**Shielded Category 6 keystone jack, wired without a tool**

**Who needs it and why**
- Installers who end shielded four-pair cable in offices and data rooms. They wire hundreds of sockets by hand, often at a crowded panel, and want to do it without a punch-down tool.

**Volume**
- 500,000 a year.

**Must fit**
- Panel: window 14.8 x 19.3 mm, 1.6 mm thick, entered from behind. The jack's face is 14.5 x 16 mm and stands 8 mm ahead of the panel's front.
- Plug: shielded eight-way RJ45 to IEC 60603-7.
- Cable: solid wires of 22 to 26 AWG, jacket 5.5 to 8 mm, leaving in line with the plug.

**Targets**
- Size: 42 x 20 x 25 mm at most, with whatever holds the cable. Mass: 30 g at most without cable.
- Wiring: hand force of 100 N at most, cutters allowed, 20 terminations. It must not close with the wires the wrong way round.
- Plug: held against 133 N; at least 1 N on each contact; 750 matings.
- Cable: held against a 50 N pull, with the jack in its panel.
- Removal: rearward with the cable attached, without a tool, with 25 N of finger force at most.
- Signal: Category 6 to 250 MHz, 1 A a contact, 57 V.
- Shield: cable braid, plug shell and panel joined; 1,500 V withstand from contacts to shield.

**Environment**
- Indoors, -10 to 60 °C. Insulation round live parts rated V-0.

**Our shop**
- A connector maker with presses, moulding, casting, machining, plating and electronics lines, and regular suppliers of springs, turned parts, wire forms, extrusions, circuit boards and cable accessories.

**Design reasoning**

## Forces that shape the jack

I allow 40 N to press each wire into an insulation displacement contact (IDC). Eight wires need 320 N, over three times what the hand may give, so the jack needs a built-in lever.

The other loads are 133 N forward on the plug's latch and 50 N rearward on the cable. The first ends on the panel's rear face, the second on its front.

Mass matters too: a solid zinc block of 14.5 x 16 x 17.9 mm weighs 27 g (4.15 cm³ x 6.6), so a cast shell has to be cored throughout.

## Choices at the brief's limits

| Question | Option | Result |
|---|---|---|
| Closing force | Thumb on a cap | 320 N: fails |
| | One hinged door | About 183 N: fails |
| | **Two doors squeezed together** | About 91 N |
| Shell | Plated polycarbonate | 52 MPa shear in the door pins, above what the plastic bears |
| | Folded sheet, 0.3 mm | 80 N on a 1.4 mm pin gives 190 MPa bearing; hook, collar and plug shoulders need added pieces |
| | **Die-cast zinc** | Pins, hook, shoulders and collar come in the casting |
| Panel latch | Cast zinc arm, 0.8 x 12 mm | 1.5 x 85,000 x 0.8 x 1 / 12² = 710 MPa for 1 mm of lift, far above yield |
| | **Separate steel spring** | Bends round a bow, about 700 MPa at release |
| Plug to wire | One stamped strip per path | Crosstalk correction is fixed in the dies |
| | **Circuit board** | Pairs cross on layers, and copper plates can be trimmed |

## Two doors that drive eight wires

The doors turn on pins 12.5 mm behind the face. The fingers press at 28.2 mm, a lever of 15.7 mm. Flat ribs in the doors roll up curved ramps on a wire cap. Near shut, with friction of 0.3, the cap takes 2 x 15.7 / (3.9 + 0.3 x 13) = 4.0 times the squeeze. Earlier in the stroke it is less; I use 3.5, and 320 / 3.5 = 91 N.

The four door pins share the 320 N. Each is 1.4 mm thick, so shear is 80 / 1.54 = 52 MPa, against 214 for the zinc. Bending, with the load 0.35 mm out, gives 80 x 0.35 / 0.27 = 104 MPa, half the yield.

The right door's lower arm springs 0.45 mm over a catch on the left door. Each door carries half a collar and a cradle. A cable tie round both draws the braid into the cradle, locks the doors and takes the cable's pull.

Two keys guide the cap. Turned round, they meet lugs on the IDC block and hold the cap 4.6 mm off, too far for the doors to close.

## Plug, contacts and board

The plug's latch rises behind two shoulders, 2.4 mm deep and 1.6 mm high. Each takes 66.5 N: 66.5 / (2.4 x 1.6) = 17 MPa.

Eight arched springs, 0.4 mm thick, stand at 1.02 mm pitch. Their tails alternate between two rows, which makes room for the solder joints. A carrier standing on the shell's floor sets their height and guides their tips in a comb.

The IDCs stand in two rows on the board's rear, in four pairs. Their 0.32 mm slots are narrower than the 0.40 mm conductor of a 26 AWG wire. The board's copper is laid out in its own file; its holes stay at least 1.55 mm from the edge, towards the shell.

## Holding on to the panel

A fixed hook goes over the window's top edge, and the steel latch snaps past the bottom one. Hook and ribs stand 2.0 mm apart for the 1.6 mm panel. Rails 0.25 mm above the sill keep the hook from sinking out.

A 50 N pull acts low on the cradle, at z -4.6, between the hook at 9.45 and the barb at about -11. The barb takes 50 x 14.05 / 20.45 = 34 N. Wings on the latch pass it to the shell.

## Pieces and how they are made

At 500,000 a year every piece can have its own die or mould.

| Piece | Material | Process and what it asks |
|---|---|---|
| Body | Zinc, nickel plated | Hot-chamber die casting; halves core the port and rooms, four slides form the outside; 0.6° core draft |
| Two doors | Zinc, nickel plated | Die casting, open toward the seam; ears cast curled open |
| Panel latch | 301 stainless spring steel, 0.35 mm | Progressive die; bends of four thicknesses |
| Two shield springs | Phosphor bronze, nickel plated, 0.15 mm | Stamped and bowed in the die |
| Eight plug contacts | Phosphor bronze, gold on the arch | Stamped, formed and plated |
| Eight IDCs | Phosphor bronze, tinned, 0.4 mm | Flat stamping; slot has its own punch |
| Contact carrier | PBT-GF30 V0 | Straight-pull moulding |
| IDC block, wire cap | Polycarbonate V0 | Straight-pull mouldings |
| Board | FR4, 1.6 mm, four layers | Etched, drilled and routed |
| Cable tie | Nylon, 2.5 x 100 mm, 80 N | Bought |

## From bare shell to wired jack

1. Slide the panel latch and shield springs into the body.
2. Press the plug contacts into the carrier from the front.
3. Wave solder the IDCs in the bare board.
4. Pass the contacts' tails through the board, solder them, and set the IDC block over the blades.
5. Slide this insert into the body until the block snaps.
6. Press the doors' ears flat, so that their pins enter the body. Test the jack.
7. On site, lace and trim the wires, set the cap, squeeze the doors shut and fit the tie.

## Verdict against the brief

| Target | Verdict |
|---|---|
| Panel and face | Met: 14.5 x 16 mm face in the 14.8 x 19.3 mm window, 9.6 - 1.6 = 8.0 mm ahead of the panel; 2.0 mm gap for its 1.6 mm |
| Plug opening | To be tried with the gauges of IEC 60603-7: 11.8 to 12.0 mm wide and 6.75 to 6.9 mm high along its depth, once plated |
| 42 x 20 x 25 mm | Met: 37 x 17.3 x 22.7 mm, with the tie's stub |
| 30 g | Met: 23 g |
| 100 N to wire | To be tested: 91 N estimated, with little margin |
| 20 terminations | Missed on tools: each rewiring needs a blade as well as cutters; the joints' life is to be tested |
| Wires reversed | Met for a cap turned round, which stops 4.6 mm off; wires laced into the wrong slots are not refused. Open: the cap needs colour marks, not yet in the model, and the buyer must say whether these wires count too |
| Plug held at 133 N | To be tested; 17 MPa in the shoulders |
| 1 N a contact, 750 matings | To be tested: 1.2 to 2.1 N estimated |
| 50 N cable pull | To be tested; the braid's grip and the barb decide it |
| Wires of 22 to 26 AWG | To be tested: insulation of up to 1.6 mm must squeeze into 1.3 mm slots |
| Jackets of 5.5 to 8 mm, in line | To be tested: the largest leaves 0.3 mm a side for the braid in the straight 8.6 mm bore, and the smallest must still be gripped |
| Removal at 25 N | To be tested: about 15 N estimated |
| Category 6, 1 A at 57 V | To be tested |
| Shield joined, 1,500 V | Missed on 1,500 V: a long wire stub can touch the shell; metal path complete from braid to panel, to be tested |
| -10 to 60 °C, V-0 | V-0 resins chosen; temperature to be tested |

Two changes named below are not yet in the model: it still lacks the insulation on the doors and the latch's bow, and the catch that fingers can open.

The weak spots:

- **Crosstalk.** Far-end crosstalk is estimated at 43.4 dB against a limit of 43.1 at 100 MHz. The board's plates will be trimmed on first articles.
- **Zinc that bends.** With a rigid root the catch arm would reach 1.5 x 85,000 x 0.8 x 0.45 / 12.7² = 285 MPa, past yield. Its root gives, so I estimate 200 MPa, to be tested. The ears strain by up to 3.0% when pressed flat, so they are pressed warm over a shim.
- **Springs worked hard.** I estimate up to 660 MPa in the plug contacts, 640 MPa at the latch's barb and 700 MPa in its bow at release. How far they set, over 750 matings and at 60 °C, is to be tested; a contact that drops below 1 N needs a stronger spring alloy, such as beryllium copper.
- **Wire ends.** Trimmed flush with the cap, the upper ones lie about 1 mm from the door, and the inner lower ones about as near to the panel latch's steel bow. A long stub uses up that air and can make the shell live, so before release the doors and the bow need V-0 insulation wherever a stub can reach, proved at 1,500 V with the doors shut on long stubs. To be worked out is a lining that a cut wire can't pierce. It must also guard the doors' edges, which sweep over the stubs and end 0.1 mm apart, and fit the 0.3 mm between bow and cap.
- **Rewiring.** It takes a new tie and a blade to pry the arm. Nothing reopens the doors by itself. Before release the arm needs a catch that fingers can open, within what its zinc can bear. To be worked out are a tab for the finger and a stop that ends the lift just past 0.45 mm, where the arm is already at an estimated 200 MPa.

design.py (build123d, millimetres) builds the pieces and their assembly, and ends with product, the parts list, where each made piece names the folder of its shop programs.

FILE: design.py
"""Shielded Category 6 tool-less keystone jack, terminated and shut."""
import math

from build123d import *

# Castings and mouldings have their origin on the jack's face, midway between the wire rows; y runs toward the cable.

CORE_DRAFT, DOOR_DRAFT, MOULD_DRAFT, BREAK = 0.6, 1, 0.6, 0.2

# Body; the nose is a keystone face, for a panel window of 14.8 x 19.3
NOSE_W, NOSE_H, NOSE_TOP, EDGE_R = 14.5, 16, 8.8, 0.3
SIDE, NOSE_FOOT, BODY_L = NOSE_W / 2, NOSE_TOP - NOSE_H, 17.9
PANEL_FRONT, PANEL_BACK, WINDOW_H = 7.6, 9.6, 19.3
KEEL, KEEL_RAKE = NOSE_TOP - WINDOW_H, 1.2
SILL_X, SILL_Y, SILL_Z, SILL_LEAD = 4.75, 7.2, -10.25, 1.4
HOOK_W, HOOK_H, HOOK_CREST, HOOK_TOE, HOOK_TOE_W, HOOK_NOTCH = 8.2, 1.3, 6.4, 4.9, 4, 2.4
RIB_H, RIB_W, RIB_IN, RIB_KNEE, RIB_RUN, RIB_RISE = 0.8, 0.9, 2.2, 4.8, 4.5, 2.6
# RJ45 jack, IEC 60603-7
PORT_W, PORT_H, PORT_FLOOR, FACE_T, LEAD_IN = 12.02, 6.95, -2.15, 1.6, 0.25  # 11.9 x 6.8 halfway in, once plated
PORT_ROOF = PORT_FLOOR + PORT_H
TAB_SLOT_W, TAB_SLOT_TOP, NOTCH_W, NOTCH_TOP = 6.3, 6.4, 4.06, 8
CATCH_Y, PLUG_STOP, PITCH = 2.4, 8.5, 1.02
GROOVE_X, GROOVE_Z, GROOVE_W = 6.55, 0.7, 3.5
BAY_X, BAY_FLOOR, STOP_Z, SEAT_X, SEAT_Y = 5.3, -6.2, 3.4, 5.6, 10.6
CHEEK_ROOM, ROOM_X, ROOM_Z = 6.15, 6.5, 7
CHANNEL_X, CHANNEL_Z, KEEL_POCKET = 3.85, -8.4, (2, 1.6, 2.5)
SNAP_Y, SNAP_L, SNAP_W, SNAP_PLAY = 17.1, 1.5, 2.2, 0.15

# Doors
PIVOT_X, PIVOT_Y, EAR_R = 5.3, 12.5, 0.9
PIN_D, PIN_L, PIVOT_D, PIN_CHAMFER = 1.4, 0.65, 1.5, 0.15
SPLAY = 0.76
DOOR_X, DOOR_FRONT, DOOR_REAR, DOOR_TOP, DOOR_WALL, DOOR_R = 7.6, BODY_L + 0.2, 29.4, 10.3, 1, 1.6
DOOR_INSIDE, DOOR_FOOT, DOOR_HEEL, DOOR_KNEE, SEAM, END_PLAY = 6.7, -11.8, -10.3, 19.2, 0.05, 0.05
PAD_X, PAD_Y, PAD_Z, SEAM_NOTCH = 3.2, 15, 9, (1.1, 1.3)
TONGUE_X, TONGUE_R, TONGUE = 8.3, 0.5, [(15.5, 1.4), (16.6, 1.75), (28.2, 3.45), (29.2, 2.8), (31.5, 1.7)]
DIMPLE_Y, DIMPLE = 19.3, (2, 1.1, 0.2)
GRIP = [(22.2, 5.5), (27.2, 8.1), (27.2, 9.9), (22.2, 5.8)]
ARM_Z, ARM_TIP, ARM_T, ARM_GAP, PRY_X, PRY_Y = 6, 7.9, 0.8, 0.45, 6.8, 26.8
ARM_Y = DOOR_REAR - ARM_T
ARM_ROOT, ARM_ROOM, ARM_SLIT = 5.9, 0.9, 0.6
CATCH_Z, CATCH_W, CATCH_H, CATCH_RAKE, ARM_WINDOW = -8.45, 1.3, 0.45, 10, 1.6
PRESS_Y, PRESS_Z, PRESS_W, PRESS_R = 25.55, 5.8, 1.8, 0.6
CABLE_D, CABLE_Z, CRADLE_END = 6.6, -1.3, 37
BORE_D, COLLAR_D, COLLAR_END, CRADLE_GAP = 8.6, 10.6, 32.2, 0.3
RIDGE_H, RIDGE_W, RIDGE_YS = 0.2, 0.6, (32.8, 35.6)
LIP_H, LIP_W, LIP_Z = 0.7, 1, -3
BORE_Z = CABLE_Z + (BORE_D - CABLE_D) / 2

# Board and contacts; live metal keeps 1.4 of creepage to the shell and 0.36 to its neighbours, IEC 60603-7
HEADER_Y, BOARD_Y, BOARD_T, BOARD_W, BOARD_H, BOARD_CORNER = 12.5, 13.9, 1.6, 12.8, 13.8, 0.5
BOARD_BACK = BOARD_Y + BOARD_T
TAIL_L, TAIL_W, TAIL_HOLE, TAIL_GRIP = 2.1, 0.65, 0.9, 0.06
CONTACT_W, CONTACT_T, CONTACT_R, ARCH_R = 0.45, 0.4, 0.8, 2.6
UPPER_ROW, LOWER_ROW, LEG_Y, NECK_Y = 3.3, 2, 11.5, 8.7
CONTACT_TIP = [(3.9, -2.9), (3.15, -3.15)]
UPPER_ARCH, LOWER_ARCH = [(LEG_Y, -2.5), (5.9, -0.25)], [(LEG_Y, -3), (6.2, -0.25)]  # 1.2 to 2.1 N over a crimp height of 6.02 +-0.13
PIN_X = {pin: (4.5 - pin) * PITCH for pin in range(1, 9)}
IDC_PITCH, PAIR_X, IDC_ROW, IDC_W, IDC_L, IDC_T = 2.4, 2.85, 4.9, 1.9, 6.9, 0.4
IDC_SLOT, IDC_SLOT_L, IDC_MOUTH, IDC_MOUTH_L = 0.32, 3.6, 1.3, 0.8  # for 22 to 26 AWG
IDC_XS = [pair * PAIR_X + blade * IDC_PITCH / 2 for pair in (1, -1) for blade in (1, -1)]
IDC_AT = {pin: (x, z) for z, pins in ((IDC_ROW, (1, 2, 8, 7)), (-IDC_ROW, (4, 5, 6, 3))) for pin, x in zip(pins, IDC_XS)}
SPRING_T, SPRING_W, SPRING_R, SPRING_X, SPRING_BOW, SPRING_CREST, SPRING_TIP = 0.15, 2.6, 1.5, 6.45, 0.68, 4, 1.8
SPRING_FOOT_W, SPRING_HEEL, SPRING_KICK, SPRING_FREE = 4.8, 11.3, 0.2, 2  # the last is its preload in degrees

# Carrier, block and cap
FIT = 0.05
COMB_SLOT, COMB_TOP, COMB_END = 0.56, -2.6, 3.65
COMB_KNEE, COMB_FOOT, TOOTH_L = (3.05, -3.45), (3.85, -5.25), 0.95
WALL, CHANNEL_TOP, JOINT_ROOM = 1.15, -2.4, (9.5, 1.4, 0.6)
BLOCK_X, BLOCK_END, ROW_IN, ROW_OUT, DECK_Y, DECK_X = 6.4, 23.2, 3.55, 6.9, 16.4, 4.5
BARB_H, BAR_L, POCKET_T, POCKET_END = 0.55, 2, 0.7, 19.2
WIRE_D, WIRE_MAX, WIRE_Y, WIRE_SLOT = 1.1, 1.6, 20.85, 1.3
CAP_T, CAP_COMB_Y, CAP_GRIP, STUFFER_W, BLADE_GAP, CAP_HOLE, CAP_CREST = 1.2, 19.9, 0.95, 1.1, 0.9, 6.6, 1.4
KEY_W, KEY_Y, POST_D = 1.5, 18.6, 1.3
WIRE_SEAT, BARB_Y = WIRE_Y + WIRE_D / 2, SNAP_Y - SNAP_PLAY

# Panel latch; it is drawn free, and the panel's sill lifts it 0.6
LATCH_T, LATCH_W, LATCH_R, LATCH_SEAT, LATCH_HEEL = 0.35, 7.2, 1.4, -7.35, 11.3
HUMP_START, HUMP, LATCH_FLAT, LATCH_TIP = 16.1, (12.6, -12.5), [(10, -10.9), (4.75, -10.9)], (2.5, -8.55)
TIP_W, TIP_NECK, TIP_SHOULDER, TIP_ROOM, TIP_ROOF = 3, 0.9, 2.4, (2.3, 2.4, 4.5), -5.75
LANCE_W, LANCE_GAP, BARB_ROOT, BARB_DROP, LOCK_ROOT, LOCK_Y, LOCK_DROP = 3.2, 0.45, 6.4, 1, 13.6, 16.6, 0.5
WING_X, WING_Y, WING_L, WING_ROOM = 5, 16.9, 0.9, 1.3

# Cable tie, 2.5 x 100
TIE_Y, TIE_W, TIE_T, TIE_HEAD, TIE_HEAD_X, TIE_STUB = 33.7, 2.5, 1, (3.4, 4, 3.4), -6.1, 1.2
TIE_PULL = 0.2  # it is ratcheted tight


def across(y):
    """The sketch plane (x, z) at y."""
    return Plane.XZ.offset(-y)


def rect(u0, u1, v0, v1, mode=Mode.ADD):
    with Locations(((u0 + u1) / 2, (v0 + v1) / 2)):
        Rectangle(abs(u1 - u0), abs(v1 - v0), mode=mode)


def outline(*points, mode=Mode.ADD):
    turn = sum(a[0] * b[1] - a[1] * b[0] for a, b in zip(points, points[1:] + points[:1]))
    Polygon(*points[:: 1 if turn > 0 else -1], align=None, mode=mode)


def extrude_along(x=0, y=0, z=0, taper=0, mode=Mode.ADD):
    """Extrudes the last sketch; it narrows on its way by the draft angle taper."""
    way = Vector(x, y, z)
    for prism in extrude(amount=way.length, dir=way, mode=Mode.PRIVATE).solids():
        start, *sides, _ = prism.faces().sort_by(Axis((0, 0, 0), way))
        add(prism.draft(sides, Plane(start.center(), z_dir=way), taper) if taper else prism, mode=mode)


def strip(corners, radii, thickness):
    """The side view of a bent strip, from its middle line and inside radii."""
    with BuildSketch() as side:
        with BuildLine():
            FilletPolyline(*corners, radius=[r + thickness / 2 for r in radii])
        trace(line_width=thickness)
    return side.sketch


def port():
    """The RJ45 opening, with a groove for each shield spring."""
    with BuildPart() as hollow:
        with BuildSketch(across(0)):
            rect(-PORT_W / 2, PORT_W / 2, PORT_FLOOR, PORT_ROOF)
            rect(-GROOVE_X, GROOVE_X, GROOVE_Z - GROOVE_W / 2, GROOVE_Z + GROOVE_W / 2)
        extrude_along(y=PLUG_STOP, taper=CORE_DRAFT)
        with BuildSketch(across(0)):  # the notches for the plug's latch
            rect(-TAB_SLOT_W / 2, TAB_SLOT_W / 2, 0, TAB_SLOT_TOP)
            rect(-NOTCH_W / 2, NOTCH_W / 2, 0, NOTCH_TOP)
        extrude_along(y=CATCH_Y)
        with BuildSketch(Plane.YZ):
            outline((0, PORT_FLOOR - LEAD_IN), (2 * LEAD_IN, PORT_FLOOR + LEAD_IN), (0, PORT_FLOOR + LEAD_IN))
        extrude(amount=PORT_W / 2 - FIT, both=True)
    return hollow.part


def rooms():
    """What is cored out of the body from the rear."""
    foot = SPRING_FOOT_W / 2 - 0.04
    with BuildPart() as hollow:
        for start, end, x, floor, roof, radius in (
            (CATCH_Y, BODY_L, TAB_SLOT_W / 2, 0, NOTCH_TOP, EDGE_R),  # the plug's latch
            (SEAT_Y / 2, SEAT_Y, SEAT_X - 0.15, PORT_ROOF + 0.9, ROOM_Z - 0.2, EDGE_R),  # coring of the roof
            (SEAT_Y, HEADER_Y, SEAT_X, 0, ROOM_Z - FIT, EDGE_R),  # the contacts' legs
            (FACE_T, PLUG_STOP, BAY_X, BAY_FLOOR, 0, EDGE_R),  # the carrier's comb
            (PLUG_STOP, HEADER_Y, CHEEK_ROOM, BAY_FLOOR - 0.08, STOP_Z, EDGE_R),  # its cheeks
            (PLUG_STOP, HEADER_Y, SPRING_X, GROOVE_Z - foot, GROOVE_Z + foot, 0),  # grooves that grip the shield springs' feet
            (HEADER_Y, BODY_L, ROOM_X, -ROOM_Z, ROOM_Z, EDGE_R),  # header, board and block
            (LATCH_HEEL - 0.1, BODY_L, LATCH_W / 2 + 0.2, LATCH_SEAT, LATCH_SEAT + LATCH_T + 0.03, 0),  # a slot for the panel latch's foot
        ):
            with BuildSketch(across(start)) as room:
                rect(-x, x, floor, roof)
                if radius:
                    fillet(room.vertices(), radius)
            extrude_along(y=end - start, taper=-CORE_DRAFT)
    return hollow.part


def make_body():
    with BuildPart() as body:
        with BuildSketch(across(0)):
            rect(-SIDE, SIDE, NOSE_FOOT, NOSE_TOP)
        extrude_along(y=BODY_L)
        fillet(body.edges().group_by(Axis.Y)[0] + body.edges().filter_by(Axis.Y), EDGE_R)
        with BuildSketch(Plane.YZ):  # the keel, behind the panel
            outline((PANEL_BACK, NOSE_FOOT + EDGE_R), (PANEL_BACK, NOSE_FOOT), (PANEL_BACK + KEEL_RAKE, KEEL), (BODY_L, KEEL), (BODY_L, NOSE_FOOT + EDGE_R))
        extrude(amount=SIDE, both=True)
        fillet(body.edges().filter_by(Axis.Y).group_by(Axis.Z)[0], EDGE_R)
        with BuildSketch(Plane.XY.offset(NOSE_FOOT)):  # rails that land on the panel's sill before the hook can sink out
            rect(-SILL_X, SILL_X, SILL_Y, PIVOT_Y)
        extrude_along(z=SILL_Z - NOSE_FOOT, taper=3)
        chamfer(body.edges().filter_by(Axis.X).filter_by_position(Axis.Z, SILL_Z - FIT, SILL_Z + FIT).sort_by(Axis.Y)[0], SILL_LEAD)
        with BuildSketch(Plane.XY.offset(CHANNEL_Z)):  # the latch's channel
            rect(-CHANNEL_X, CHANNEL_X, 0, 2 * BODY_L)
        extrude_along(z=KEEL, taper=-CORE_DRAFT, mode=Mode.SUBTRACT)
        with BuildSketch(Plane.XY.offset(KEEL)):  # coring of its cheeks
            with Locations(*[(side * (CHANNEL_X + SIDE) / 2, (PIVOT_Y + WING_Y) / 2 + 0.3) for side in (1, -1)]):
                SlotOverall(*KEEL_POCKET[:2], rotation=90)
        extrude_along(z=KEEL_POCKET[2], taper=3, mode=Mode.SUBTRACT)
        with BuildSketch(Plane.XY.offset(KEEL)):  # the shoulders that the latch's wings pull on
            rect(-WING_X - 0.3, WING_X + 0.3, WING_Y - FIT, 2 * BODY_L)
        extrude_along(z=WING_ROOM, taper=CORE_DRAFT, mode=Mode.SUBTRACT)

        with BuildSketch(Plane.XY.offset(NOSE_TOP)):  # the fixed hook
            half = [(HOOK_TOE_W / 2, HOOK_TOE), (HOOK_W / 2 - 1.1, HOOK_CREST), (HOOK_W / 2, PANEL_FRONT - 0.5), (HOOK_W / 2, PANEL_FRONT)]
            outline(*half, *[(-x, y) for x, y in half[::-1]])
        extrude_along(z=HOOK_H, taper=2 * CORE_DRAFT)
        with BuildSketch(Plane.YZ):
            outline((HOOK_TOE, NOSE_TOP), (HOOK_CREST + 0.3, NOSE_TOP + HOOK_H), (HOOK_TOE, NOSE_TOP + HOOK_H))
        extrude(amount=HOOK_W, both=True, mode=Mode.SUBTRACT)
        with BuildSketch(across(HOOK_TOE)):
            with Locations((0, NOSE_TOP + HOOK_H + 0.1)):
                Circle(HOOK_NOTCH / 2)
        extrude_along(y=PANEL_BACK - HOOK_TOE, mode=Mode.SUBTRACT)
        for side in (1, -1):  # the ribs that stop it at the panel
            with BuildSketch(Plane.YZ.offset(side * SIDE)):
                y, end, top = PANEL_BACK, PANEL_BACK + RIB_RUN, RIB_KNEE + RIB_RISE
                outline((y, RIB_IN), (y + RIB_W, RIB_IN), (y + RIB_W, RIB_KNEE - 0.5), (end + 0.2, top - RIB_W), (end, top), (y, RIB_KNEE))
                mirror(about=Plane.XZ)
            extrude_along(x=side * RIB_H, taper=3)
            fillet(body.edges().group_by(Axis.X)[::-side][0], BREAK)

        add([port(), rooms()], mode=Mode.SUBTRACT)
        for face, inward in ((NOSE_TOP, -1), (KEEL, 1)):  # pivot seats
            with BuildSketch(Plane.XY.offset(face)):
                with Locations((PIVOT_X, PIVOT_Y), (-PIVOT_X, PIVOT_Y)):
                    Circle(PIVOT_D / 2)
            extrude_along(z=inward * (PIN_L + 0.2), mode=Mode.SUBTRACT)
        with Locations((0, SNAP_Y - SNAP_L / 2, 0)):  # windows for the block's barbs, under the doors' tongues
            Box(NOSE_W, SNAP_L, SNAP_W, mode=Mode.SUBTRACT)
        with BuildSketch(Plane.XY.offset(CHANNEL_Z)):  # the window for the latch's lock
            rect(-LANCE_W / 2 - 0.2, LANCE_W / 2 + 0.2, LOCK_ROOT - 0.2, LOCK_Y + 0.1)
        extrude_along(z=-CHANNEL_Z - ROOM_Z, mode=Mode.SUBTRACT)
        with BuildSketch(Plane.XY.offset(NOSE_FOOT)):  # the window that the latch's tip sinks into
            rect(-TIP_ROOM[0], *TIP_ROOM)
        extrude_along(z=BAY_FLOOR - NOSE_FOOT, mode=Mode.SUBTRACT)
    return body.part


def ear_rise(y, splay):
    return splay * ((DOOR_FRONT - y) / (DOOR_FRONT - PIVOT_Y)) ** 2


def door_side(top, foot, splay, *rear):
    """A side view whose upper and lower edges curl outward ahead of the side wall."""
    upper, lower = ([(y, z + out * ear_rise(y, splay)) for y in (PIVOT_Y - 2 * EAR_R, PAD_Y, DOOR_FRONT)] for z, out in ((top, 1), (foot, -1)))
    with BuildSketch() as side:
        with BuildLine():
            for points in (upper, lower[::-1]):
                ThreePointArc(*points) if splay else Line(*points[::2])
            Polyline(upper[-1], *rear, lower[-1])
            Line(lower[0], upper[0])
        make_face()
    return side.sketch


def door_prism(wall, rear, depth, splay):
    """A door's side view, a wall inside its skin, drawn from the seam outward."""
    top, foot = DOOR_TOP - wall, DOOR_FOOT + wall
    with BuildPart() as prism:
        with BuildSketch(Plane.YZ.offset(SEAM)):
            add(door_side(top, foot, splay, (rear, top), (rear, DOOR_HEEL + wall), (DOOR_KNEE, foot)))
        extrude_along(x=depth - SEAM, taper=DOOR_DRAFT)
    return prism.part

def door_shell(splay):
    """What both doors have, drawn as the right one."""
    front, top, foot = PIVOT_Y - EAR_R, DOOR_TOP - DOOR_WALL - 0.12, DOOR_FOOT + DOOR_WALL + 0.12
    with BuildPart() as door:
        add(door_prism(0, DOOR_REAR, DOOR_X, splay))
        add(door_prism(DOOR_WALL, ARM_Y, DOOR_INSIDE, splay), mode=Mode.SUBTRACT)
        fillet(door.edges().filter_by(Axis.Z).filter_by_position(Axis.X, DOOR_INSIDE - 0.01, DOOR_INSIDE + 0.01).sort_by(Axis.Y)[-1], DOOR_R / 2)
        with BuildSketch(Plane.YZ.offset(DOOR_INSIDE)):  # the side wall ends behind the body, and leaves two ears
            add(door_side(top, foot, splay))
        extrude_along(x=DOOR_WALL, mode=Mode.SUBTRACT)
        with BuildSketch(Plane.YZ.offset(PAD_X)):  # pads that stiffen the ears
            add(door_side(top + 0.5, foot - 0.5, splay))
            add(door_side(PAD_Z, KEEL - 2 * END_PLAY, splay), mode=Mode.SUBTRACT)
            rect(0, PAD_Y, -NOSE_H, NOSE_H, mode=Mode.INTERSECT)
        extrude_along(x=DOOR_X - PAD_X)
        with BuildSketch() as plan:
            outline((0, front + SEAM_NOTCH[1] + 0.05), (SEAM_NOTCH[0] - 0.3, front + SEAM_NOTCH[1]), (SEAM_NOTCH[0], front + 0.07), (PIVOT_X + EAR_R - 0.2, front - 0.02),
                    (DOOR_X, DOOR_FRONT - 0.5), (DOOR_X, DOOR_REAR - 0.15), (0, DOOR_REAR - 0.01))
            fillet(plan.vertices().sort_by_distance((DOOR_X, DOOR_REAR))[0], DOOR_R)
            fillet(plan.vertices().sort_by_distance((DOOR_X, front))[0], EAR_R)
        extrude(amount=NOSE_H, both=True, mode=Mode.INTERSECT)
        fillet([e for e in door.edges() if (e @ 0.5).X > PIVOT_X and (e @ 0.5).Z > DOOR_TOP - 0.2 + ear_rise(min((e @ 0.5).Y, DOOR_FRONT), splay)], BREAK)
        with BuildSketch():  # room for a finger on the panel latch
            outline((0, front - 0.5), (PIVOT_X - EAR_R + 0.2, front - 0.5), (CHANNEL_X, PIVOT_Y + 0.5), (CHANNEL_X, DOOR_FRONT + 0.1), (0, DOOR_FRONT + 0.5))
        extrude_along(z=-NOSE_H, mode=Mode.SUBTRACT)
        for face, out in ((NOSE_TOP, 1), (KEEL, -1)):  # bosses and pivot pins, square to the ears
            seat = Plane((PIVOT_X, PIVOT_Y, face + out * (END_PLAY + splay)), (1, 0, 0), (0, 2 * splay / (DOOR_FRONT - PIVOT_Y), out))
            for radius, length in ((EAR_R - 0.08, 0.7), (PIN_D / 2, -PIN_L)):
                with BuildSketch(seat):
                    Circle(radius)
                extrude(amount=length)
            chamfer(door.edges(Select.LAST).filter_by(GeomType.CIRCLE).sort_by(Axis.Z)[::out][0], PIN_CHAMFER)
        with BuildSketch(Plane.YZ.offset(SEAM)):  # ribs whose flat faces roll up the cap's ramps
            rect(PRESS_Y, ARM_Y + 0.2, PRESS_Z - PRESS_W / 2, PRESS_Z + PRESS_W / 2)
            mirror(about=Plane.XZ)
        extrude_along(x=DOOR_INSIDE + 0.05 - SEAM, taper=-DOOR_DRAFT)
        fillet(door.edges().filter_by(Axis.Z).filter_by_position(Axis.X, 0, 2 * SEAM).filter_by_position(Axis.Y, PRESS_Y - FIT, PRESS_Y + FIT), PRESS_R)

        with BuildSketch(Plane.YZ.offset(SIDE)) as tongue:  # the tongue laps the body, and ends in a thumb tab
            outline(*TONGUE, *[(y, -z) for y, z in TONGUE[::-1]])
            fillet(tongue.vertices().group_by(Axis.X)[0], TONGUE_R)
        extrude_along(x=TONGUE_X - SIDE, taper=3)
        fillet(door.edges().group_by(Axis.X)[-1], BREAK)
        with BuildSketch(Plane.YZ.offset(SIDE)):  # it fills the door's round corner
            outline(*TONGUE[2:4], *[(y, -z) for y, z in TONGUE[3:1:-1]])
        extrude_along(x=DOOR_INSIDE - SIDE)
        with Locations((TONGUE_X, DIMPLE_Y, 0)):
            Box(2 * DIMPLE[2], *DIMPLE[:2], mode=Mode.SUBTRACT)
        with BuildSketch(Plane.YZ.offset(DOOR_X)):  # the grips
            outline(*GRIP)
            mirror(about=Plane.XZ)
        extrude_along(x=TONGUE_X - DOOR_X, taper=3)

        with BuildSketch(Plane.XY.offset(BORE_Z)) as collar:  # half of the collar; its lower part runs on as a cradle, to which the tie binds the cable
            root, wall = COLLAR_D / 2 + 0.03, DOOR_REAR - 0.1
            outline((0, ARM_Y + 0.2), (root + 0.35, ARM_Y + 0.2), (root + 0.35, wall), (root, wall), (root - 0.1, CRADLE_END), (0, CRADLE_END))
            fillet(collar.vertices().sort_by_distance((root, wall))[0], EDGE_R)
        revolve(axis=Axis((0, 0, BORE_Z), (0, 1, 0)))
        with BuildSketch(across(CRADLE_END - LIP_W)):  # a lip keeps the tie on the cradle
            with Locations((0, BORE_Z)):
                Circle(root - 0.1 + LIP_H)
            rect(-DOOR_X, DOOR_X, LIP_Z, DOOR_TOP, mode=Mode.SUBTRACT)
        extrude_along(y=LIP_W)
        with BuildSketch(across(COLLAR_END)):
            rect(-DOOR_X, DOOR_X, CABLE_Z, DOOR_TOP)
        extrude_along(y=CRADLE_END, taper=-CORE_DRAFT, mode=Mode.SUBTRACT)
        with BuildSketch(Plane.XY.offset(BORE_Z)):  # the bore, with two ridges that bite on the braid
            rect(0, BORE_D / 2, PRESS_Y, CRADLE_END)
            with Locations(*[(BORE_D / 2, y) for y in RIDGE_YS]):
                Rectangle(2 * RIDGE_H, RIDGE_W, mode=Mode.SUBTRACT)
        revolve(axis=Axis((0, 0, BORE_Z), (0, 1, 0)), mode=Mode.SUBTRACT)
        with BuildSketch(across(DOOR_REAR + 0.2)):  # the halves stand apart, so the tie levers the doors onto their pivots and bonds the shield
            Rectangle(2 * CRADLE_GAP, NOSE_H)
        extrude_along(y=CRADLE_END, taper=-CORE_DRAFT, mode=Mode.SUBTRACT)
        split(bisect_by=Plane.YZ.offset(SEAM))
    return door.part


def arm_slit():
    """What frees the right door's lower arm from floor and rear wall, so that it springs over 13 mm."""
    with BuildPart() as slit:
        with BuildSketch(Plane.YZ.offset(SEAM)):
            rect(ARM_Y - ARM_ROOM, ARM_Y, -ARM_Z, DOOR_FOOT)
            rect(ARM_Y - ARM_ROOM, DOOR_REAR + 0.5, -ARM_Z, -ARM_Z - ARM_SLIT)
        extrude_along(x=ARM_ROOT - SEAM, taper=DOOR_DRAFT)
        fillet(slit.edges().group_by(Axis.X)[-1].filter_by(Axis.Z).group_by(Axis.Y)[1], EDGE_R)
    return slit.part


def arm_window():
    """The lower arm's window for the catch; its end is raked like the catch's."""
    with BuildPart() as window:
        with BuildSketch(Plane.XY.offset(CATCH_Z)):
            outline((0.4, ARM_Y - 0.1), (0.03 - PRY_X, ARM_Y - 0.1), (0.03 - PRY_X - math.tan(math.radians(CATCH_RAKE)), ARM_Y + 0.9), (0.4, ARM_Y + 0.9))
        extrude(amount=ARM_WINDOW / 2, both=True)
        fillet(window.edges().filter_by(Axis.Y), EDGE_R)
    return window.part


def make_right_door(splay=0):
    with BuildPart() as door:
        add(door_shell(splay))
        with BuildSketch(Plane.YZ.offset(SEAM)):  # the rear wall steps in before the lower arm
            rect(ARM_Y - ARM_ROOM - DOOR_WALL, ARM_Y + 0.2, -PRESS_Z + 0.6, DOOR_HEEL + 0.3)
        extrude_along(x=DOOR_INSIDE + 0.05 - SEAM, taper=-DOOR_DRAFT)
        add(arm_slit(), mode=Mode.SUBTRACT)
        with BuildSketch(Plane.YZ.offset(SEAM)):  # the arms: the upper one laps the left door, the lower one latches it
            rect(ARM_Y, DOOR_REAR, ARM_Z, DOOR_TOP)
            rect(ARM_Y, DOOR_REAR, -ARM_Z - ARM_SLIT, DOOR_HEEL)
        extrude_along(x=-ARM_TIP - SEAM, taper=CORE_DRAFT)
        chamfer(door.edges().filter_by(Axis.Z).group_by(Axis.X)[0].group_by(Axis.Y)[-1], BREAK)
        add(arm_window(), mode=Mode.SUBTRACT)
    return door.part


def make_left_door(splay=0):
    step, recess, crest = ARM_Z - 0.3, ARM_Y - ARM_GAP, ARM_Y + CATCH_H + 0.2
    with BuildPart() as door:
        add(door_shell(splay))
        with BuildSketch(Plane.YZ.offset(SEAM)):  # the rear wall steps in for the arms
            rect(recess - DOOR_WALL, ARM_Y + 0.3, step - 0.6, DOOR_TOP - DOOR_WALL / 2)
            mirror(about=Plane.XZ)
        extrude_along(x=DOOR_INSIDE + 0.05 - SEAM, taper=-DOOR_DRAFT)
        with BuildSketch(Plane.YZ.offset(SEAM)):
            rect(recess, CRADLE_END, step, -DOOR_FOOT)
            mirror(about=Plane.XZ)
        extrude_along(x=TONGUE_X, taper=-DOOR_DRAFT, mode=Mode.SUBTRACT)
        with BuildSketch(Plane.YZ.offset(SEAM)):  # the catch
            rect(recess - 0.3, crest, CATCH_Z - CATCH_W / 2, CATCH_Z + CATCH_W / 2)
        extrude_along(x=PRY_X - SEAM, taper=DOOR_DRAFT)
        with BuildSketch(Plane.XY.offset(CATCH_Z)):  # its end is undercut, so that a pull draws the arm in
            outline((PRY_X, crest), (PRY_X - (crest - recess) * math.tan(math.radians(CATCH_RAKE)), recess), (PRY_X, recess - 0.3))
        extrude(amount=CATCH_W / 2, both=True, mode=Mode.SUBTRACT)
        with BuildSketch(Plane.YZ.offset(PRY_X)):  # notches for a blade that pries the arm
            outline((PRY_Y, -DOOR_FOOT), (PRY_Y, GRIP[2][1]), (recess - 0.5, GRIP[2][1] - 0.6), (recess - 0.5, step - 0.1), (DOOR_REAR, step - 0.1), (DOOR_REAR, -DOOR_FOOT))
            mirror(about=Plane.XZ)
        extrude_along(x=TONGUE_X - PRY_X, taper=-2 * DOOR_DRAFT, mode=Mode.SUBTRACT)
        mirror(about=Plane.YZ, mode=Mode.REPLACE)
    return door.part


def contact_line(row, arch):
    """Corners and inside radii of a plug contact, from the end of its tail."""
    return [(BOARD_Y + TAIL_L, row), (LEG_Y, row), *arch, *CONTACT_TIP], [CONTACT_R, CONTACT_R, ARCH_R, CONTACT_R]


def contact(row, arch):
    with BuildPart() as spring:
        with BuildSketch(Plane.YZ):
            add(strip(*contact_line(row, arch), CONTACT_T))
        extrude(amount=TAIL_W / 2, both=True)
        with BuildSketch():  # it is wider behind the plug, where it bends most
            rect(CONTACT_W / 2, TAIL_W, 0, NECK_Y)
            mirror(about=Plane.YZ)
        extrude(amount=NOSE_H, both=True, mode=Mode.SUBTRACT)
    return spring.part


def make_upper_contact():
    return contact(UPPER_ROW, UPPER_ARCH)


def make_lower_contact():
    return contact(LOWER_ROW, LOWER_ARCH)


def spring_line():
    """Corners and inside radii of a shield spring, from its foot, which turns in to butt on the header; z = 0 is the groove's floor."""
    low = SPRING_T / 2
    return [(HEADER_Y - FIT, low + SPRING_KICK), (SPRING_HEEL, low), (SPRING_CREST, low + SPRING_BOW), (SPRING_TIP, low - 0.08)], [SPRING_R, SPRING_R]


def make_shield_spring():
    with BuildPart() as spring:
        with BuildSketch(Plane.YZ):
            add(strip(*spring_line(), SPRING_T))
        extrude(amount=SPRING_FOOT_W / 2, both=True)
        with BuildSketch() as plan:
            rect(-SPRING_W / 2, SPRING_W / 2, SPRING_TIP, BOARD_Y)
            fillet(plan.vertices().group_by(Axis.Y)[0], SPRING_W / 3)
            rect(-SPRING_FOOT_W / 2, SPRING_FOOT_W / 2, PLUG_STOP + FIT, BOARD_Y)  # the foot
        extrude(amount=2 * SPRING_BOW, both=True, mode=Mode.INTERSECT)
    return spring.part


def sled_channel():
    """The room under the contacts, cored through the header; it ends in the comb, whose teeth follow the tips on their way down."""
    (foot, floor), roof = COMB_FOOT, CHANNEL_TOP - 0.15
    with BuildPart() as channel:
        with BuildSketch(across(BOARD_Y)):
            rect(WALL - BAY_X - 0.1, BAY_X + 0.1 - WALL, floor - 0.1, CHANNEL_TOP)
        extrude_along(y=COMB_END - BOARD_Y, taper=MOULD_DRAFT)
        with BuildSketch(Plane.YZ):
            outline((COMB_END, COMB_TOP), (foot + TOOTH_L, floor - 0.1), (COMB_END, floor - 0.1))
        extrude(amount=BAY_X, both=True, mode=Mode.SUBTRACT)
        with BuildSketch(*[Plane.YZ.offset(x) for x in PIN_X.values()]):
            outline((FACE_T, roof), (FACE_T, COMB_KNEE[1]), COMB_KNEE, COMB_FOOT, (foot + 2 * TOOTH_L, floor), (foot + 2 * TOOTH_L, roof))
        extrude(amount=COMB_SLOT / 2, both=True)
    return channel.part


def make_contact_carrier():
    front, tails = FACE_T + FIT, [holes[0] for holes in board_holes().values()]
    spread = (HEADER_Y - FACE_T) * math.tan(math.radians(CORE_DRAFT))
    cheek = SPRING_X - SPRING_T - SPRING_BOW * (SPRING_HEEL - PLUG_STOP) / (SPRING_HEEL - SPRING_CREST)
    with BuildPart() as carrier:
        with BuildSketch(across(HEADER_Y)) as header:  # the header grips the contacts' roots, and keeps the board off the zinc
            Rectangle(2 * (ROOM_X - FIT), BOARD_H)
            chamfer(header.vertices(), BOARD_CORNER)
        extrude_along(y=BOARD_Y - HEADER_Y)
        with BuildSketch(across(HEADER_Y)):  # cheeks that brace it, and keep the shield springs in their grooves
            rect(cheek - 1, cheek, BAY_FLOOR + 0.2, STOP_Z - 0.2)
            mirror(about=Plane.YZ)
        extrude_along(y=PLUG_STOP + FIT - HEADER_Y, taper=MOULD_DRAFT)
        chamfer(carrier.edges().group_by(Axis.Y)[0].filter_by(Axis.Z).sort_by(Axis.X)[::3], 0.4)
        with BuildSketch(across(HEADER_Y)) as sled:  # the sled stands on the body's floor, which sets the contacts' height
            rect(FIT - BAY_X - spread, BAY_X + spread - FIT, BAY_FLOOR - spread, COMB_TOP)
            chamfer(sled.vertices().group_by(Axis.Y)[0], EDGE_R)
        extrude_along(y=front - HEADER_Y, taper=MOULD_DRAFT)
        add(sled_channel(), mode=Mode.SUBTRACT)
        with BuildSketch(across(COMB_FOOT[0])):  # room for the panel latch's tip
            rect(-TIP_ROOM[0], TIP_ROOM[0], NOSE_FOOT, TIP_ROOF)
        extrude_along(y=FACE_T - COMB_FOOT[0], taper=-MOULD_DRAFT, mode=Mode.SUBTRACT)
        for start, end, taper in ((HEADER_Y, BOARD_Y, 0), (HEADER_Y + 0.2, HEADER_Y, -30)):  # a tight hole and a funnel for each tail
            with BuildSketch(across(start)):
                with Locations(*tails):
                    Rectangle(TAIL_W - TAIL_GRIP, CONTACT_T - TAIL_GRIP)
            extrude_along(y=end - start, taper=taper, mode=Mode.SUBTRACT)
        with BuildSketch(across(BOARD_Y)):  # room for the IDCs' solder joints
            with Locations((0, IDC_ROW), (0, -IDC_ROW)):
                Rectangle(*JOINT_ROOM[:2])
        extrude_along(y=-JOINT_ROOM[2], mode=Mode.SUBTRACT)
    return carrier.part


def board_holes():
    """x and z of each pin's two holes."""
    return {pin: [(x, UPPER_ROW if pin % 2 else LOWER_ROW), IDC_AT[pin]] for pin, x in PIN_X.items()}


def make_board():
    with BuildPart() as board:
        with BuildSketch() as plan:
            Rectangle(BOARD_W, BOARD_H)
            chamfer(plan.vertices(), BOARD_CORNER)
            with Locations(*sum(board_holes().values(), [])):
                Circle(TAIL_HOLE / 2, mode=Mode.SUBTRACT)
        extrude(amount=BOARD_T)
    return board.part


def idc_outline():
    """Half of the blade, from its tail to the root of its slot; the shoulder is at y = 0."""
    return [(TAIL_W / 2 - 0.1, -TAIL_L), (TAIL_W / 2, 0.3 - TAIL_L), (TAIL_W / 2, 0), (IDC_W / 2, 0), (IDC_W / 2, IDC_L), (IDC_MOUTH / 2, IDC_L),
            (IDC_SLOT / 2, IDC_L - IDC_MOUTH_L), (IDC_SLOT / 2, IDC_L - IDC_SLOT_L)]


def make_idc():
    with BuildPart() as idc:
        with BuildSketch():
            outline(*idc_outline(), *[(-x, y) for x, y in idc_outline()[::-1]])
            with Locations((0, IDC_L - IDC_SLOT_L)):
                Circle(IDC_SLOT / 2, mode=Mode.SUBTRACT)
        extrude(amount=IDC_T / 2, both=True)
    return idc.part


def block_sides():
    with BuildPart() as sides:
        with BuildSketch(across(BARB_Y)):
            rect(BLOCK_X - WALL, BLOCK_X, -IDC_ROW, IDC_ROW)
            mirror(about=Plane.YZ)
        extrude_along(y=BLOCK_END - BARB_Y, taper=MOULD_DRAFT)
    return sides.part


def wire_slots(*half):
    """A slot for each column of wires, seen from above; half is one flank."""
    for x in IDC_XS:
        outline(*[(x + u, y) for u, y in half], *[(x - u, y) for u, y in half[::-1]])


def make_idc_block():
    parting, arm = BARB_Y, SNAP_W / 2 - 0.15
    with BuildPart() as block:
        for end in (BOARD_BACK, BLOCK_END):  # two rows of towers
            with BuildSketch(across(parting)):
                rect(-BLOCK_X, BLOCK_X, ROW_IN, ROW_OUT)
                mirror(about=Plane.XZ)
            extrude_along(y=end - parting, taper=MOULD_DRAFT)
        with BuildSketch(across(BOARD_BACK)):  # room for the contacts' solder joints
            rect(-DECK_X, DECK_X, 0, UPPER_ROW + TAIL_W)
        extrude_along(y=DECK_Y - BOARD_BACK, mode=Mode.SUBTRACT)
        add(block_sides())
        with BuildSketch(across(parting)):  # each side is cut back to a bar, with a snap arm hanging from it
            rect(-SIDE, SIDE, arm, ROW_IN + 0.06)
            mirror(about=Plane.XZ)
        extrude_along(y=BLOCK_END - BAR_L - parting, taper=MOULD_DRAFT, mode=Mode.SUBTRACT)
        with BuildSketch(across(DECK_Y)):  # the deck over the joints
            rect(-DECK_X, DECK_X, -IDC_ROW, IDC_ROW)
        extrude_along(y=WALL)
        with BuildSketch(across(BLOCK_END - BAR_L)):  # lugs below the middle, which the cap's keys pass only the right way round
            rect(DECK_X + FIT, BLOCK_X - WALL / 2, -KEY_W - FIT, -FIT)
            mirror(about=Plane.YZ)
        extrude_along(y=BAR_L, taper=MOULD_DRAFT)
        with BuildSketch():
            toe = SNAP_Y - SNAP_L + 0.2
            outline((BLOCK_X - WALL, toe), (BLOCK_X, toe), (BLOCK_X + BARB_H, parting - 0.2), (BLOCK_X + BARB_H, parting), (BLOCK_X - WALL, parting))
            mirror(about=Plane.YZ)
        extrude(amount=arm, both=True)
        for thick, end in ((POCKET_T, BOARD_BACK), (IDC_T + 2 * FIT, BLOCK_END)):  # a pocket and a slit for each blade
            with BuildSketch(across(POCKET_END)):
                with Locations(*IDC_AT.values()):
                    Rectangle(IDC_W + 2 * FIT, thick)
            extrude_along(y=end - POCKET_END, taper=-MOULD_DRAFT, mode=Mode.SUBTRACT)
        with BuildSketch():  # the wire slots, with lead-ins
            wire_slots((WIRE_SLOT / 2, WIRE_SEAT - WIRE_MAX), (WIRE_SLOT / 2 + 0.03, BLOCK_END - 0.6), (WIRE_SLOT / 2 + 0.3, BLOCK_END))
        extrude(amount=DOOR_TOP, both=True, mode=Mode.SUBTRACT)
    return block.part


def make_wire_cap():
    comb, back, crest = ROW_OUT + 2 * FIT, BLOCK_END + CAP_T, PRESS_Y - FIT
    rim, key, post = comb + WALL + 0.1, BLOCK_X - WALL, ROW_IN - FIT - POST_D / 2
    with BuildPart() as cap:
        with BuildSketch(across(BLOCK_END)):  # the pairs pass its hole, and the jacket ends behind it
            rect(-BLOCK_X, BLOCK_X, -rim, rim)
            Circle(CAP_HOLE / 2, mode=Mode.SUBTRACT)
        extrude_along(y=CAP_T)
        with BuildSketch(across(BLOCK_END)):  # combs that grip the wires' ends, and a post that parts each pair and leads it square into its slots
            rect(-BLOCK_X, BLOCK_X, comb, rim)
            with Locations((PAIR_X, post), (-PAIR_X, post)):
                Circle(POST_D / 2)
            mirror(about=Plane.XZ)
        extrude_along(y=CAP_COMB_Y - BLOCK_END, taper=MOULD_DRAFT)
        with BuildSketch():
            wire_slots((WIRE_MAX / 2, CAP_COMB_Y), (CAP_GRIP / 2, CAP_COMB_Y + 0.4), (CAP_GRIP / 2, WIRE_SEAT))
        extrude(amount=DOOR_TOP, both=True, mode=Mode.SUBTRACT)
        with BuildSketch(across(BLOCK_END)):  # two keys guide it between the block's sides; the wrong way round they hold it 4.6 off, and the doors can't shut
            rect(key - WALL - 0.1, key, FIT, FIT + KEY_W)
            mirror(about=Plane.YZ)
        extrude_along(y=KEY_Y - BLOCK_END, taper=MOULD_DRAFT)
        chamfer(cap.edges().group_by(Axis.Y)[0], BREAK)
        with BuildSketch(across(BLOCK_END)):  # stuffers, which push each wire down on both sides of its blade
            for x in IDC_XS:
                rect(x - STUFFER_W / 2, x + STUFFER_W / 2, ROW_IN - 0.2, comb + 0.1)
            rect(-BLOCK_X, BLOCK_X, IDC_ROW - BLADE_GAP / 2, IDC_ROW + BLADE_GAP / 2, mode=Mode.SUBTRACT)
            mirror(about=Plane.XZ)
        extrude_along(y=WIRE_SEAT - BLOCK_END, taper=MOULD_DRAFT)
        with BuildSketch(Plane.XY.offset(PRESS_Z), Plane.XY.offset(-PRESS_Z)):  # ramps that flatten as the wires go in: the cap takes 3.5 times the squeeze
            with BuildLine():
                TangentArc((CAP_CREST, crest), (BLOCK_X, back), tangent=(1, 0))
                Polyline((BLOCK_X, back), (0, back), (0, crest), (CAP_CREST, crest))
            make_face()
            mirror(about=Plane.YZ)
        extrude(amount=PRESS_W / 2, both=True)
    return cap.part

FOOT_Z, BOW_R = LATCH_SEAT + LATCH_T / 2, LATCH_R + LATCH_T / 2 + 0.01
ARM_MID, BOW_Y = FOOT_Z - 2 * BOW_R, BODY_L + BOW_R


def latch_line():
    """Corners and inside radii of the panel latch: its foot, the bow round the body's floor, the hump that a finger presses, the flat on the sill, the tip."""
    return [(LATCH_HEEL, FOOT_Z), (BOW_Y, FOOT_Z), (BOW_Y, ARM_MID), (HUMP_START, ARM_MID), HUMP, *LATCH_FLAT, LATCH_TIP], [LATCH_R] * 6


def lance_lines():
    """The same for its two lanced tabs: the lock in the body's floor, and the barb that holds the panel."""
    flat = LATCH_FLAT[0][1]
    return [([(LOCK_ROOT - 0.3, FOOT_Z), (LOCK_ROOT, FOOT_Z), (LOCK_Y, FOOT_Z - LOCK_DROP)], [LATCH_R]),
            ([(BARB_ROOT - 0.62, flat), (BARB_ROOT, flat), (PANEL_FRONT - 0.1, flat - BARB_DROP)], [LATCH_R])]


def make_panel_latch():
    with BuildPart() as latch:
        with BuildSketch(Plane.YZ):
            add(strip(*latch_line(), LATCH_T))
        extrude(amount=LATCH_W / 2, both=True)
        tip, corner = Vector(0, *LATCH_TIP), Vector(0, *LATCH_FLAT[1])
        with BuildSketch(Plane(tip, (1, 0, 0), Vector(1, 0, 0).cross(corner - tip))):  # the tip tapers
            outline((TIP_W / 2, -FIT), (TIP_W / 2, TIP_NECK), (LATCH_W / 2, TIP_SHOULDER), (LATCH_W / 2, -FIT))
            mirror(about=Plane.YZ)
        extrude(amount=LATCH_T, both=True, mode=Mode.SUBTRACT)
        with Locations((0, WING_Y + WING_L / 2, ARM_MID)):  # wings hand a pull on the barb to the body, before it can curl the bow
            Box(2 * WING_X, WING_L, LATCH_T)
        for (start, root, end), radii in lance_lines():
            with BuildSketch(Plane.XY.offset(root[1])):
                rect(-LANCE_W / 2 - LANCE_GAP, LANCE_W / 2 + LANCE_GAP, start[0] + 0.005, root[0] + math.dist(root, end) + LANCE_GAP)
            extrude(amount=LATCH_T, both=True, mode=Mode.SUBTRACT)
            with BuildSketch(Plane.YZ):
                add(strip((start, root, end), radii, LATCH_T))
            extrude(amount=LANCE_W / 2, both=True)
    return latch.part


def make_cable_tie():
    r, (long, wide, high) = COLLAR_D / 2 - TIE_PULL, TIE_HEAD
    rim = Vector(math.sqrt(r**2 - (CABLE_Z - BORE_Z) ** 2), CABLE_Z - BORE_Z)
    with BuildPart() as tie:
        with Locations((TIE_HEAD_X, 0, -r - TIE_T / 2)):
            Box(high, wide, long)
        fillet(tie.edges(), TIE_T * 0.8)
        with BuildSketch(Plane.XZ):  # the strap, round cradle and cable, and the stub of its tail
            with BuildLine():
                touch = Vector(CABLE_D / 2, 0).rotate(Axis.Z, math.degrees(math.acos(CABLE_D / 2 / rim.X))) + (0, rim.Y)
                ThreePointArc((-rim.X, rim.Y), (0, -r), rim)
                Line(rim, touch)
                ThreePointArc(touch, (0, rim.Y + CABLE_D / 2), (-touch.X, touch.Y))
                Line((-touch.X, touch.Y), (-rim.X, rim.Y))
            loop = make_face()
            offset(amount=TIE_T)
            rect(TIE_HEAD_X - high / 2 - TIE_STUB, 0, -r - TIE_T, -r)
            add(loop, mode=Mode.SUBTRACT)
        extrude(amount=TIE_W / 2, both=True)
    return tie.part


if __name__ == "__main__":
    LIFT = -HUMP[1]
    contacts = make_upper_contact(), make_lower_contact()
    idc, shield_spring = make_idc(), make_shield_spring()
    assembly = Compound(children=[
        Location((0, 0, LIFT)) * make_body(),  # Body-1
        Location((0, 0, LIFT)) * make_left_door(),  # Left door-1
        Location((0, 0, LIFT)) * make_right_door(),  # Right door-1
        Location((0, 0, LIFT)) * make_panel_latch(),  # Panel latch-1
        *[Location((side * SPRING_X, 0, LIFT + GROOVE_Z), (0, -side * 90, 0)) * shield_spring for side in (1, -1)],  # Shield spring
        Location((0, 0, LIFT)) * make_contact_carrier(),  # Contact carrier-1
        *[Location((PIN_X[pin], 0, LIFT)) * contacts[0] for pin in (1, 3, 5, 7)],  # Upper contact
        *[Location((PIN_X[pin], 0, LIFT)) * contacts[1] for pin in (2, 4, 6, 8)],  # Lower contact
        Location((0, BOARD_BACK, LIFT), (90, 0, 0)) * make_board(),  # Board-1
        *[Location((x, BOARD_BACK, LIFT + z)) * idc for pin, (x, z) in sorted(IDC_AT.items())],  # IDC
        Location((0, 0, LIFT)) * make_idc_block(),  # IDC block-1
        Location((0, 0, LIFT)) * make_wire_cap(),  # Wire cap-1
        Location((0, TIE_Y, LIFT + BORE_Z)) * make_cable_tie(),  # Cable tie-1
    ])

    def at(x, y, z):
        return [x, y, z + LIFT]

    UPPER, LOWER = ([f"{name} contact-{k}" for k in range(1, 5)] for name in ("Upper", "Lower"))
    IDCS, SPRINGS = [f"IDC-{pin}" for pin in PIN_X], ["Shield spring-1", "Shield spring-2"]
    PRESSED = 10  # degrees at which the panel latch lets go
    TIP = Vector(TONGUE_X - BREAK - PIVOT_X, TONGUE[0][0] + BREAK - PIVOT_Y)
    SWING = math.ceil(180 - math.degrees(math.atan2(TIP.X, TIP.Y) + math.asin((SIDE + BREAK - PIVOT_X) / TIP.length)))  # until the tongue meets the body again
    CORES = ["#f0c9a0", "#e8730c", "#b9dcb4", "#1f4fb4", "#b4c8ec", "#1e8c3a", "#cdb6a0", "#6b3f1d"]  # T568B
    BACK, FRONT = [0, 1, 0], [0, -1, 0]

    product = {
        "name": "Shielded Category 6 keystone jack",
        "yearly": 500000,
        "pieces": {
            "Body": {"folder": "body", "material": "zinc", "finish": "nickel"},
            "Left door": {"folder": "left_door", "material": "zinc", "finish": "nickel", "set": True},  # both doors are of ZP3
            "Right door": {"folder": "right_door", "material": "zinc", "finish": "nickel", "set": True},
            "Panel latch": {"folder": "panel_latch", "material": "stainless spring steel 301", "finish": "stainless steel", "flexible": True},
            "Shield spring": {"folder": "shield_spring", "material": "phosphor bronze", "finish": "nickel", "flexible": True},
            "Contact carrier": {"folder": "contact_carrier", "material": "PBT-GF30 V0", "finish": "#b9b4ac plastic"},
            "Upper contact": {"folder": "upper_contact", "material": "phosphor bronze", "finish": "gold", "flexible": True},  # both are of spring-hard CuSn8, gilt only on the arch
            "Lower contact": {"folder": "lower_contact", "material": "phosphor bronze", "finish": "gold", "flexible": True},
            "Board": {"folder": "board", "material": "FR4", "finish": "green"},
            "IDC": {"folder": "idc", "material": "phosphor bronze", "finish": "tin"},
            "IDC block": {"folder": "idc_block", "material": "PC V0", "finish": "white plastic"},
            "Wire cap": {"folder": "wire_cap", "material": "PC V0", "finish": "white plastic"},
            "Cable tie": {"bought": "cable tie 2.5 x 100, nylon, 80 N", "material": "PA6", "finish": "#dfe2e2 plastic", "grams": 0.2, "flexible": True},
        },
        "bodies": {"jack": ["Body-1"], "left door": ["Left door-1"], "right door": ["Right door-1"], "cap": ["Wire cap-1"], "tie": ["Cable tie-1"]},
        "joins": [*[[copy, "Board-1", "solder"] for copy in UPPER + LOWER + IDCS], *[[copy, "Contact carrier-1", "press"] for copy in UPPER + LOWER],
                  ["IDC block-1", "Body-1", "snap"], ["Panel latch-1", "Body-1", "snap"]],
        "joints": [
            {"name": "tie", "type": "slide", "on": "jack", "moves": "tie", "at": at(0, TIE_Y, CABLE_Z), "axis": BACK, "range": [0, 12], "comes_out": True,
             "holds_by": ["Cable tie-1", "Left door-1"]},
            {"name": "right door", "type": "hinge", "on": "jack", "moves": "right door", "at": at(PIVOT_X, PIVOT_Y, 0), "axis": [0, 0, -1], "range": [0, SWING],
             "after": {"tie": 12}, "holds_by": ["Right door-1", "Left door-1"]},
            {"name": "left door", "type": "hinge", "on": "jack", "moves": "left door", "at": at(-PIVOT_X, PIVOT_Y, 0), "axis": [0, 0, 1], "range": [0, SWING],
             "after": {"tie": 12, "right door": 60}, "holds_by": ["Cable tie-1", "Left door-1"]},
            {"name": "cap", "type": "slide", "on": "jack", "moves": "cap", "at": at(0, BLOCK_END, 0), "axis": BACK, "range": [0, 8], "comes_out": True,
             "after": {"tie": 12, "right door": 60, "left door": 60}},
        ],
        "limbs": [
            {"name": "latch", "of": "Panel latch-1", "box": [[-LATCH_W, 0, -NOSE_H], [LATCH_W, BODY_L, CHANNEL_Z + 0.15]], "at": at(0, BODY_L, ARM_MID), "axis": [-1, 0, 0], "range": [0, PRESSED]},
        ],
        "stops": [{"joint": f"{side.lower()} door", "at": angle, "between": [f"{side} door-1", "Body-1"]} for side in ("Left", "Right") for angle in (0, SWING)],
        "cables": [
            {"d": CABLE_D, "finish": "#85878f plastic", "through": [["cap", at(0, BLOCK_END + CAP_T, CABLE_Z), BACK], ["cap", at(0, CRADLE_END, CABLE_Z), BACK],
                                                             ["cap", at(0, 60, -3.2), [0, 1, -0.1]], ["cap", at(0, 115, -7.9), [0, 1, -0.07]]]},
            *[{"d": WIRE_D, "finish": f"{colour} plastic", "through": [["cap", at(x / 2.5, BLOCK_END + CAP_T, z / 4 + CABLE_Z / 2), FRONT], ["cap", at(x, WIRE_Y, math.copysign(ROW_IN - 0.4, z)), [0, 0, z]], ["cap", at(x, WIRE_Y, math.copysign(ROW_OUT + WALL, z)), [0, 0, z]]]}
              for colour, (pin, (x, z)) in zip(CORES, sorted(IDC_AT.items()))],
        ],
        "order": [
            {"put": ["Body-1"]},
            {"put": ["Panel latch-1"], "from": BACK, "travel": 20},
            {"put": SPRINGS, "from": BACK, "travel": 20},
            {"group": "sled", "steps": [{"put": ["Contact carrier-1"]}, {"put": UPPER + LOWER, "from": FRONT, "travel": 16}]},
            {"group": "insert", "steps": [
                {"put": ["Board-1"]},
                {"put": IDCS, "from": BACK, "travel": 5},  # wave soldered on the bare board
                {"put": ["@sled"], "from": FRONT, "travel": 5},  # its tails are soldered between the blades
                {"put": ["IDC block-1"], "from": BACK, "travel": 10},
            ]},
            {"put": ["@insert"], "from": BACK, "travel": 20},
            {"put": ["Wire cap-1"], "from": BACK, "travel": 8},
            {"put": ["Left door-1"], "from": BACK, "travel": 20},
            {"put": ["Right door-1"], "from": BACK, "travel": 30},
            {"put": ["Cable tie-1"], "in_place": "tied"},
        ],
        "show": [
            {"move": {"tie": 12}, "seconds": 0.6},
            {"move": {"right door": 75}, "seconds": 0.7},
            {"move": {"left door": 75}, "seconds": 0.7},
            {"move": {"cap": 6}, "seconds": 0.5},
            {"move": {"cap": 1.8}, "seconds": 0.4},
            {"move": {"left door": 24, "right door": 24}, "seconds": 0.5},
            {"move": {"left door": 15, "right door": 15, "cap": 1.08}, "seconds": 0.5},  # the doors roll up the ramps
            {"move": {"left door": 0, "right door": 0, "cap": 0}, "seconds": 0.9},  # and drive the wires into the IDCs
            {"move": {"tie": 0}, "seconds": 0.5},
            {"move": {"latch": PRESSED}, "seconds": 0.3},
            {"move": {"latch": 0}, "seconds": 0.3},
        ],
        "stands": False,
        "mounted": ["Body-1"],
        "part_of": "patch panel",
        "spec": {
            "size": [2 * TONGUE_X, CRADLE_END, 22.7], "grams": 23, "volts": 57,
            "mates": [["Body-1", "RJ45 jack"], ["Body-1", "keystone jack"]],
            "swap": {"pull": BACK, "grip": "Left door-1", "release": "latch", "tools": False},  # with the latch pressed it is rocked off its hook before the pull
            "loads": [{"on": "Body-1", "newtons": 133, "way": FRONT, "at": at(NOTCH_W / 2 + 0.5, CATCH_Y, TAB_SLOT_TOP + 0.8)},
                      {"on": "Left door-1", "newtons": 50, "way": BACK, "at": at(-BORE_D / 4, TIE_Y, BORE_Z - BORE_D / 2)},
                      *[{"on": f"{name} door-1", "newtons": 100, "way": [-side, 0, 0], "at": at(side * TONGUE_X, TONGUE[2][0], 0)} for name, side in (("Left", -1), ("Right", 1))],  # the squeeze that terminates
                      {"joint": "left door", "newtons": 75}, {"joint": "right door", "newtons": 75}],  # against the stops
            "amps": {"Upper contact-1": 1, "Lower contact-1": 1, "IDC-1": 1},
        },
    }
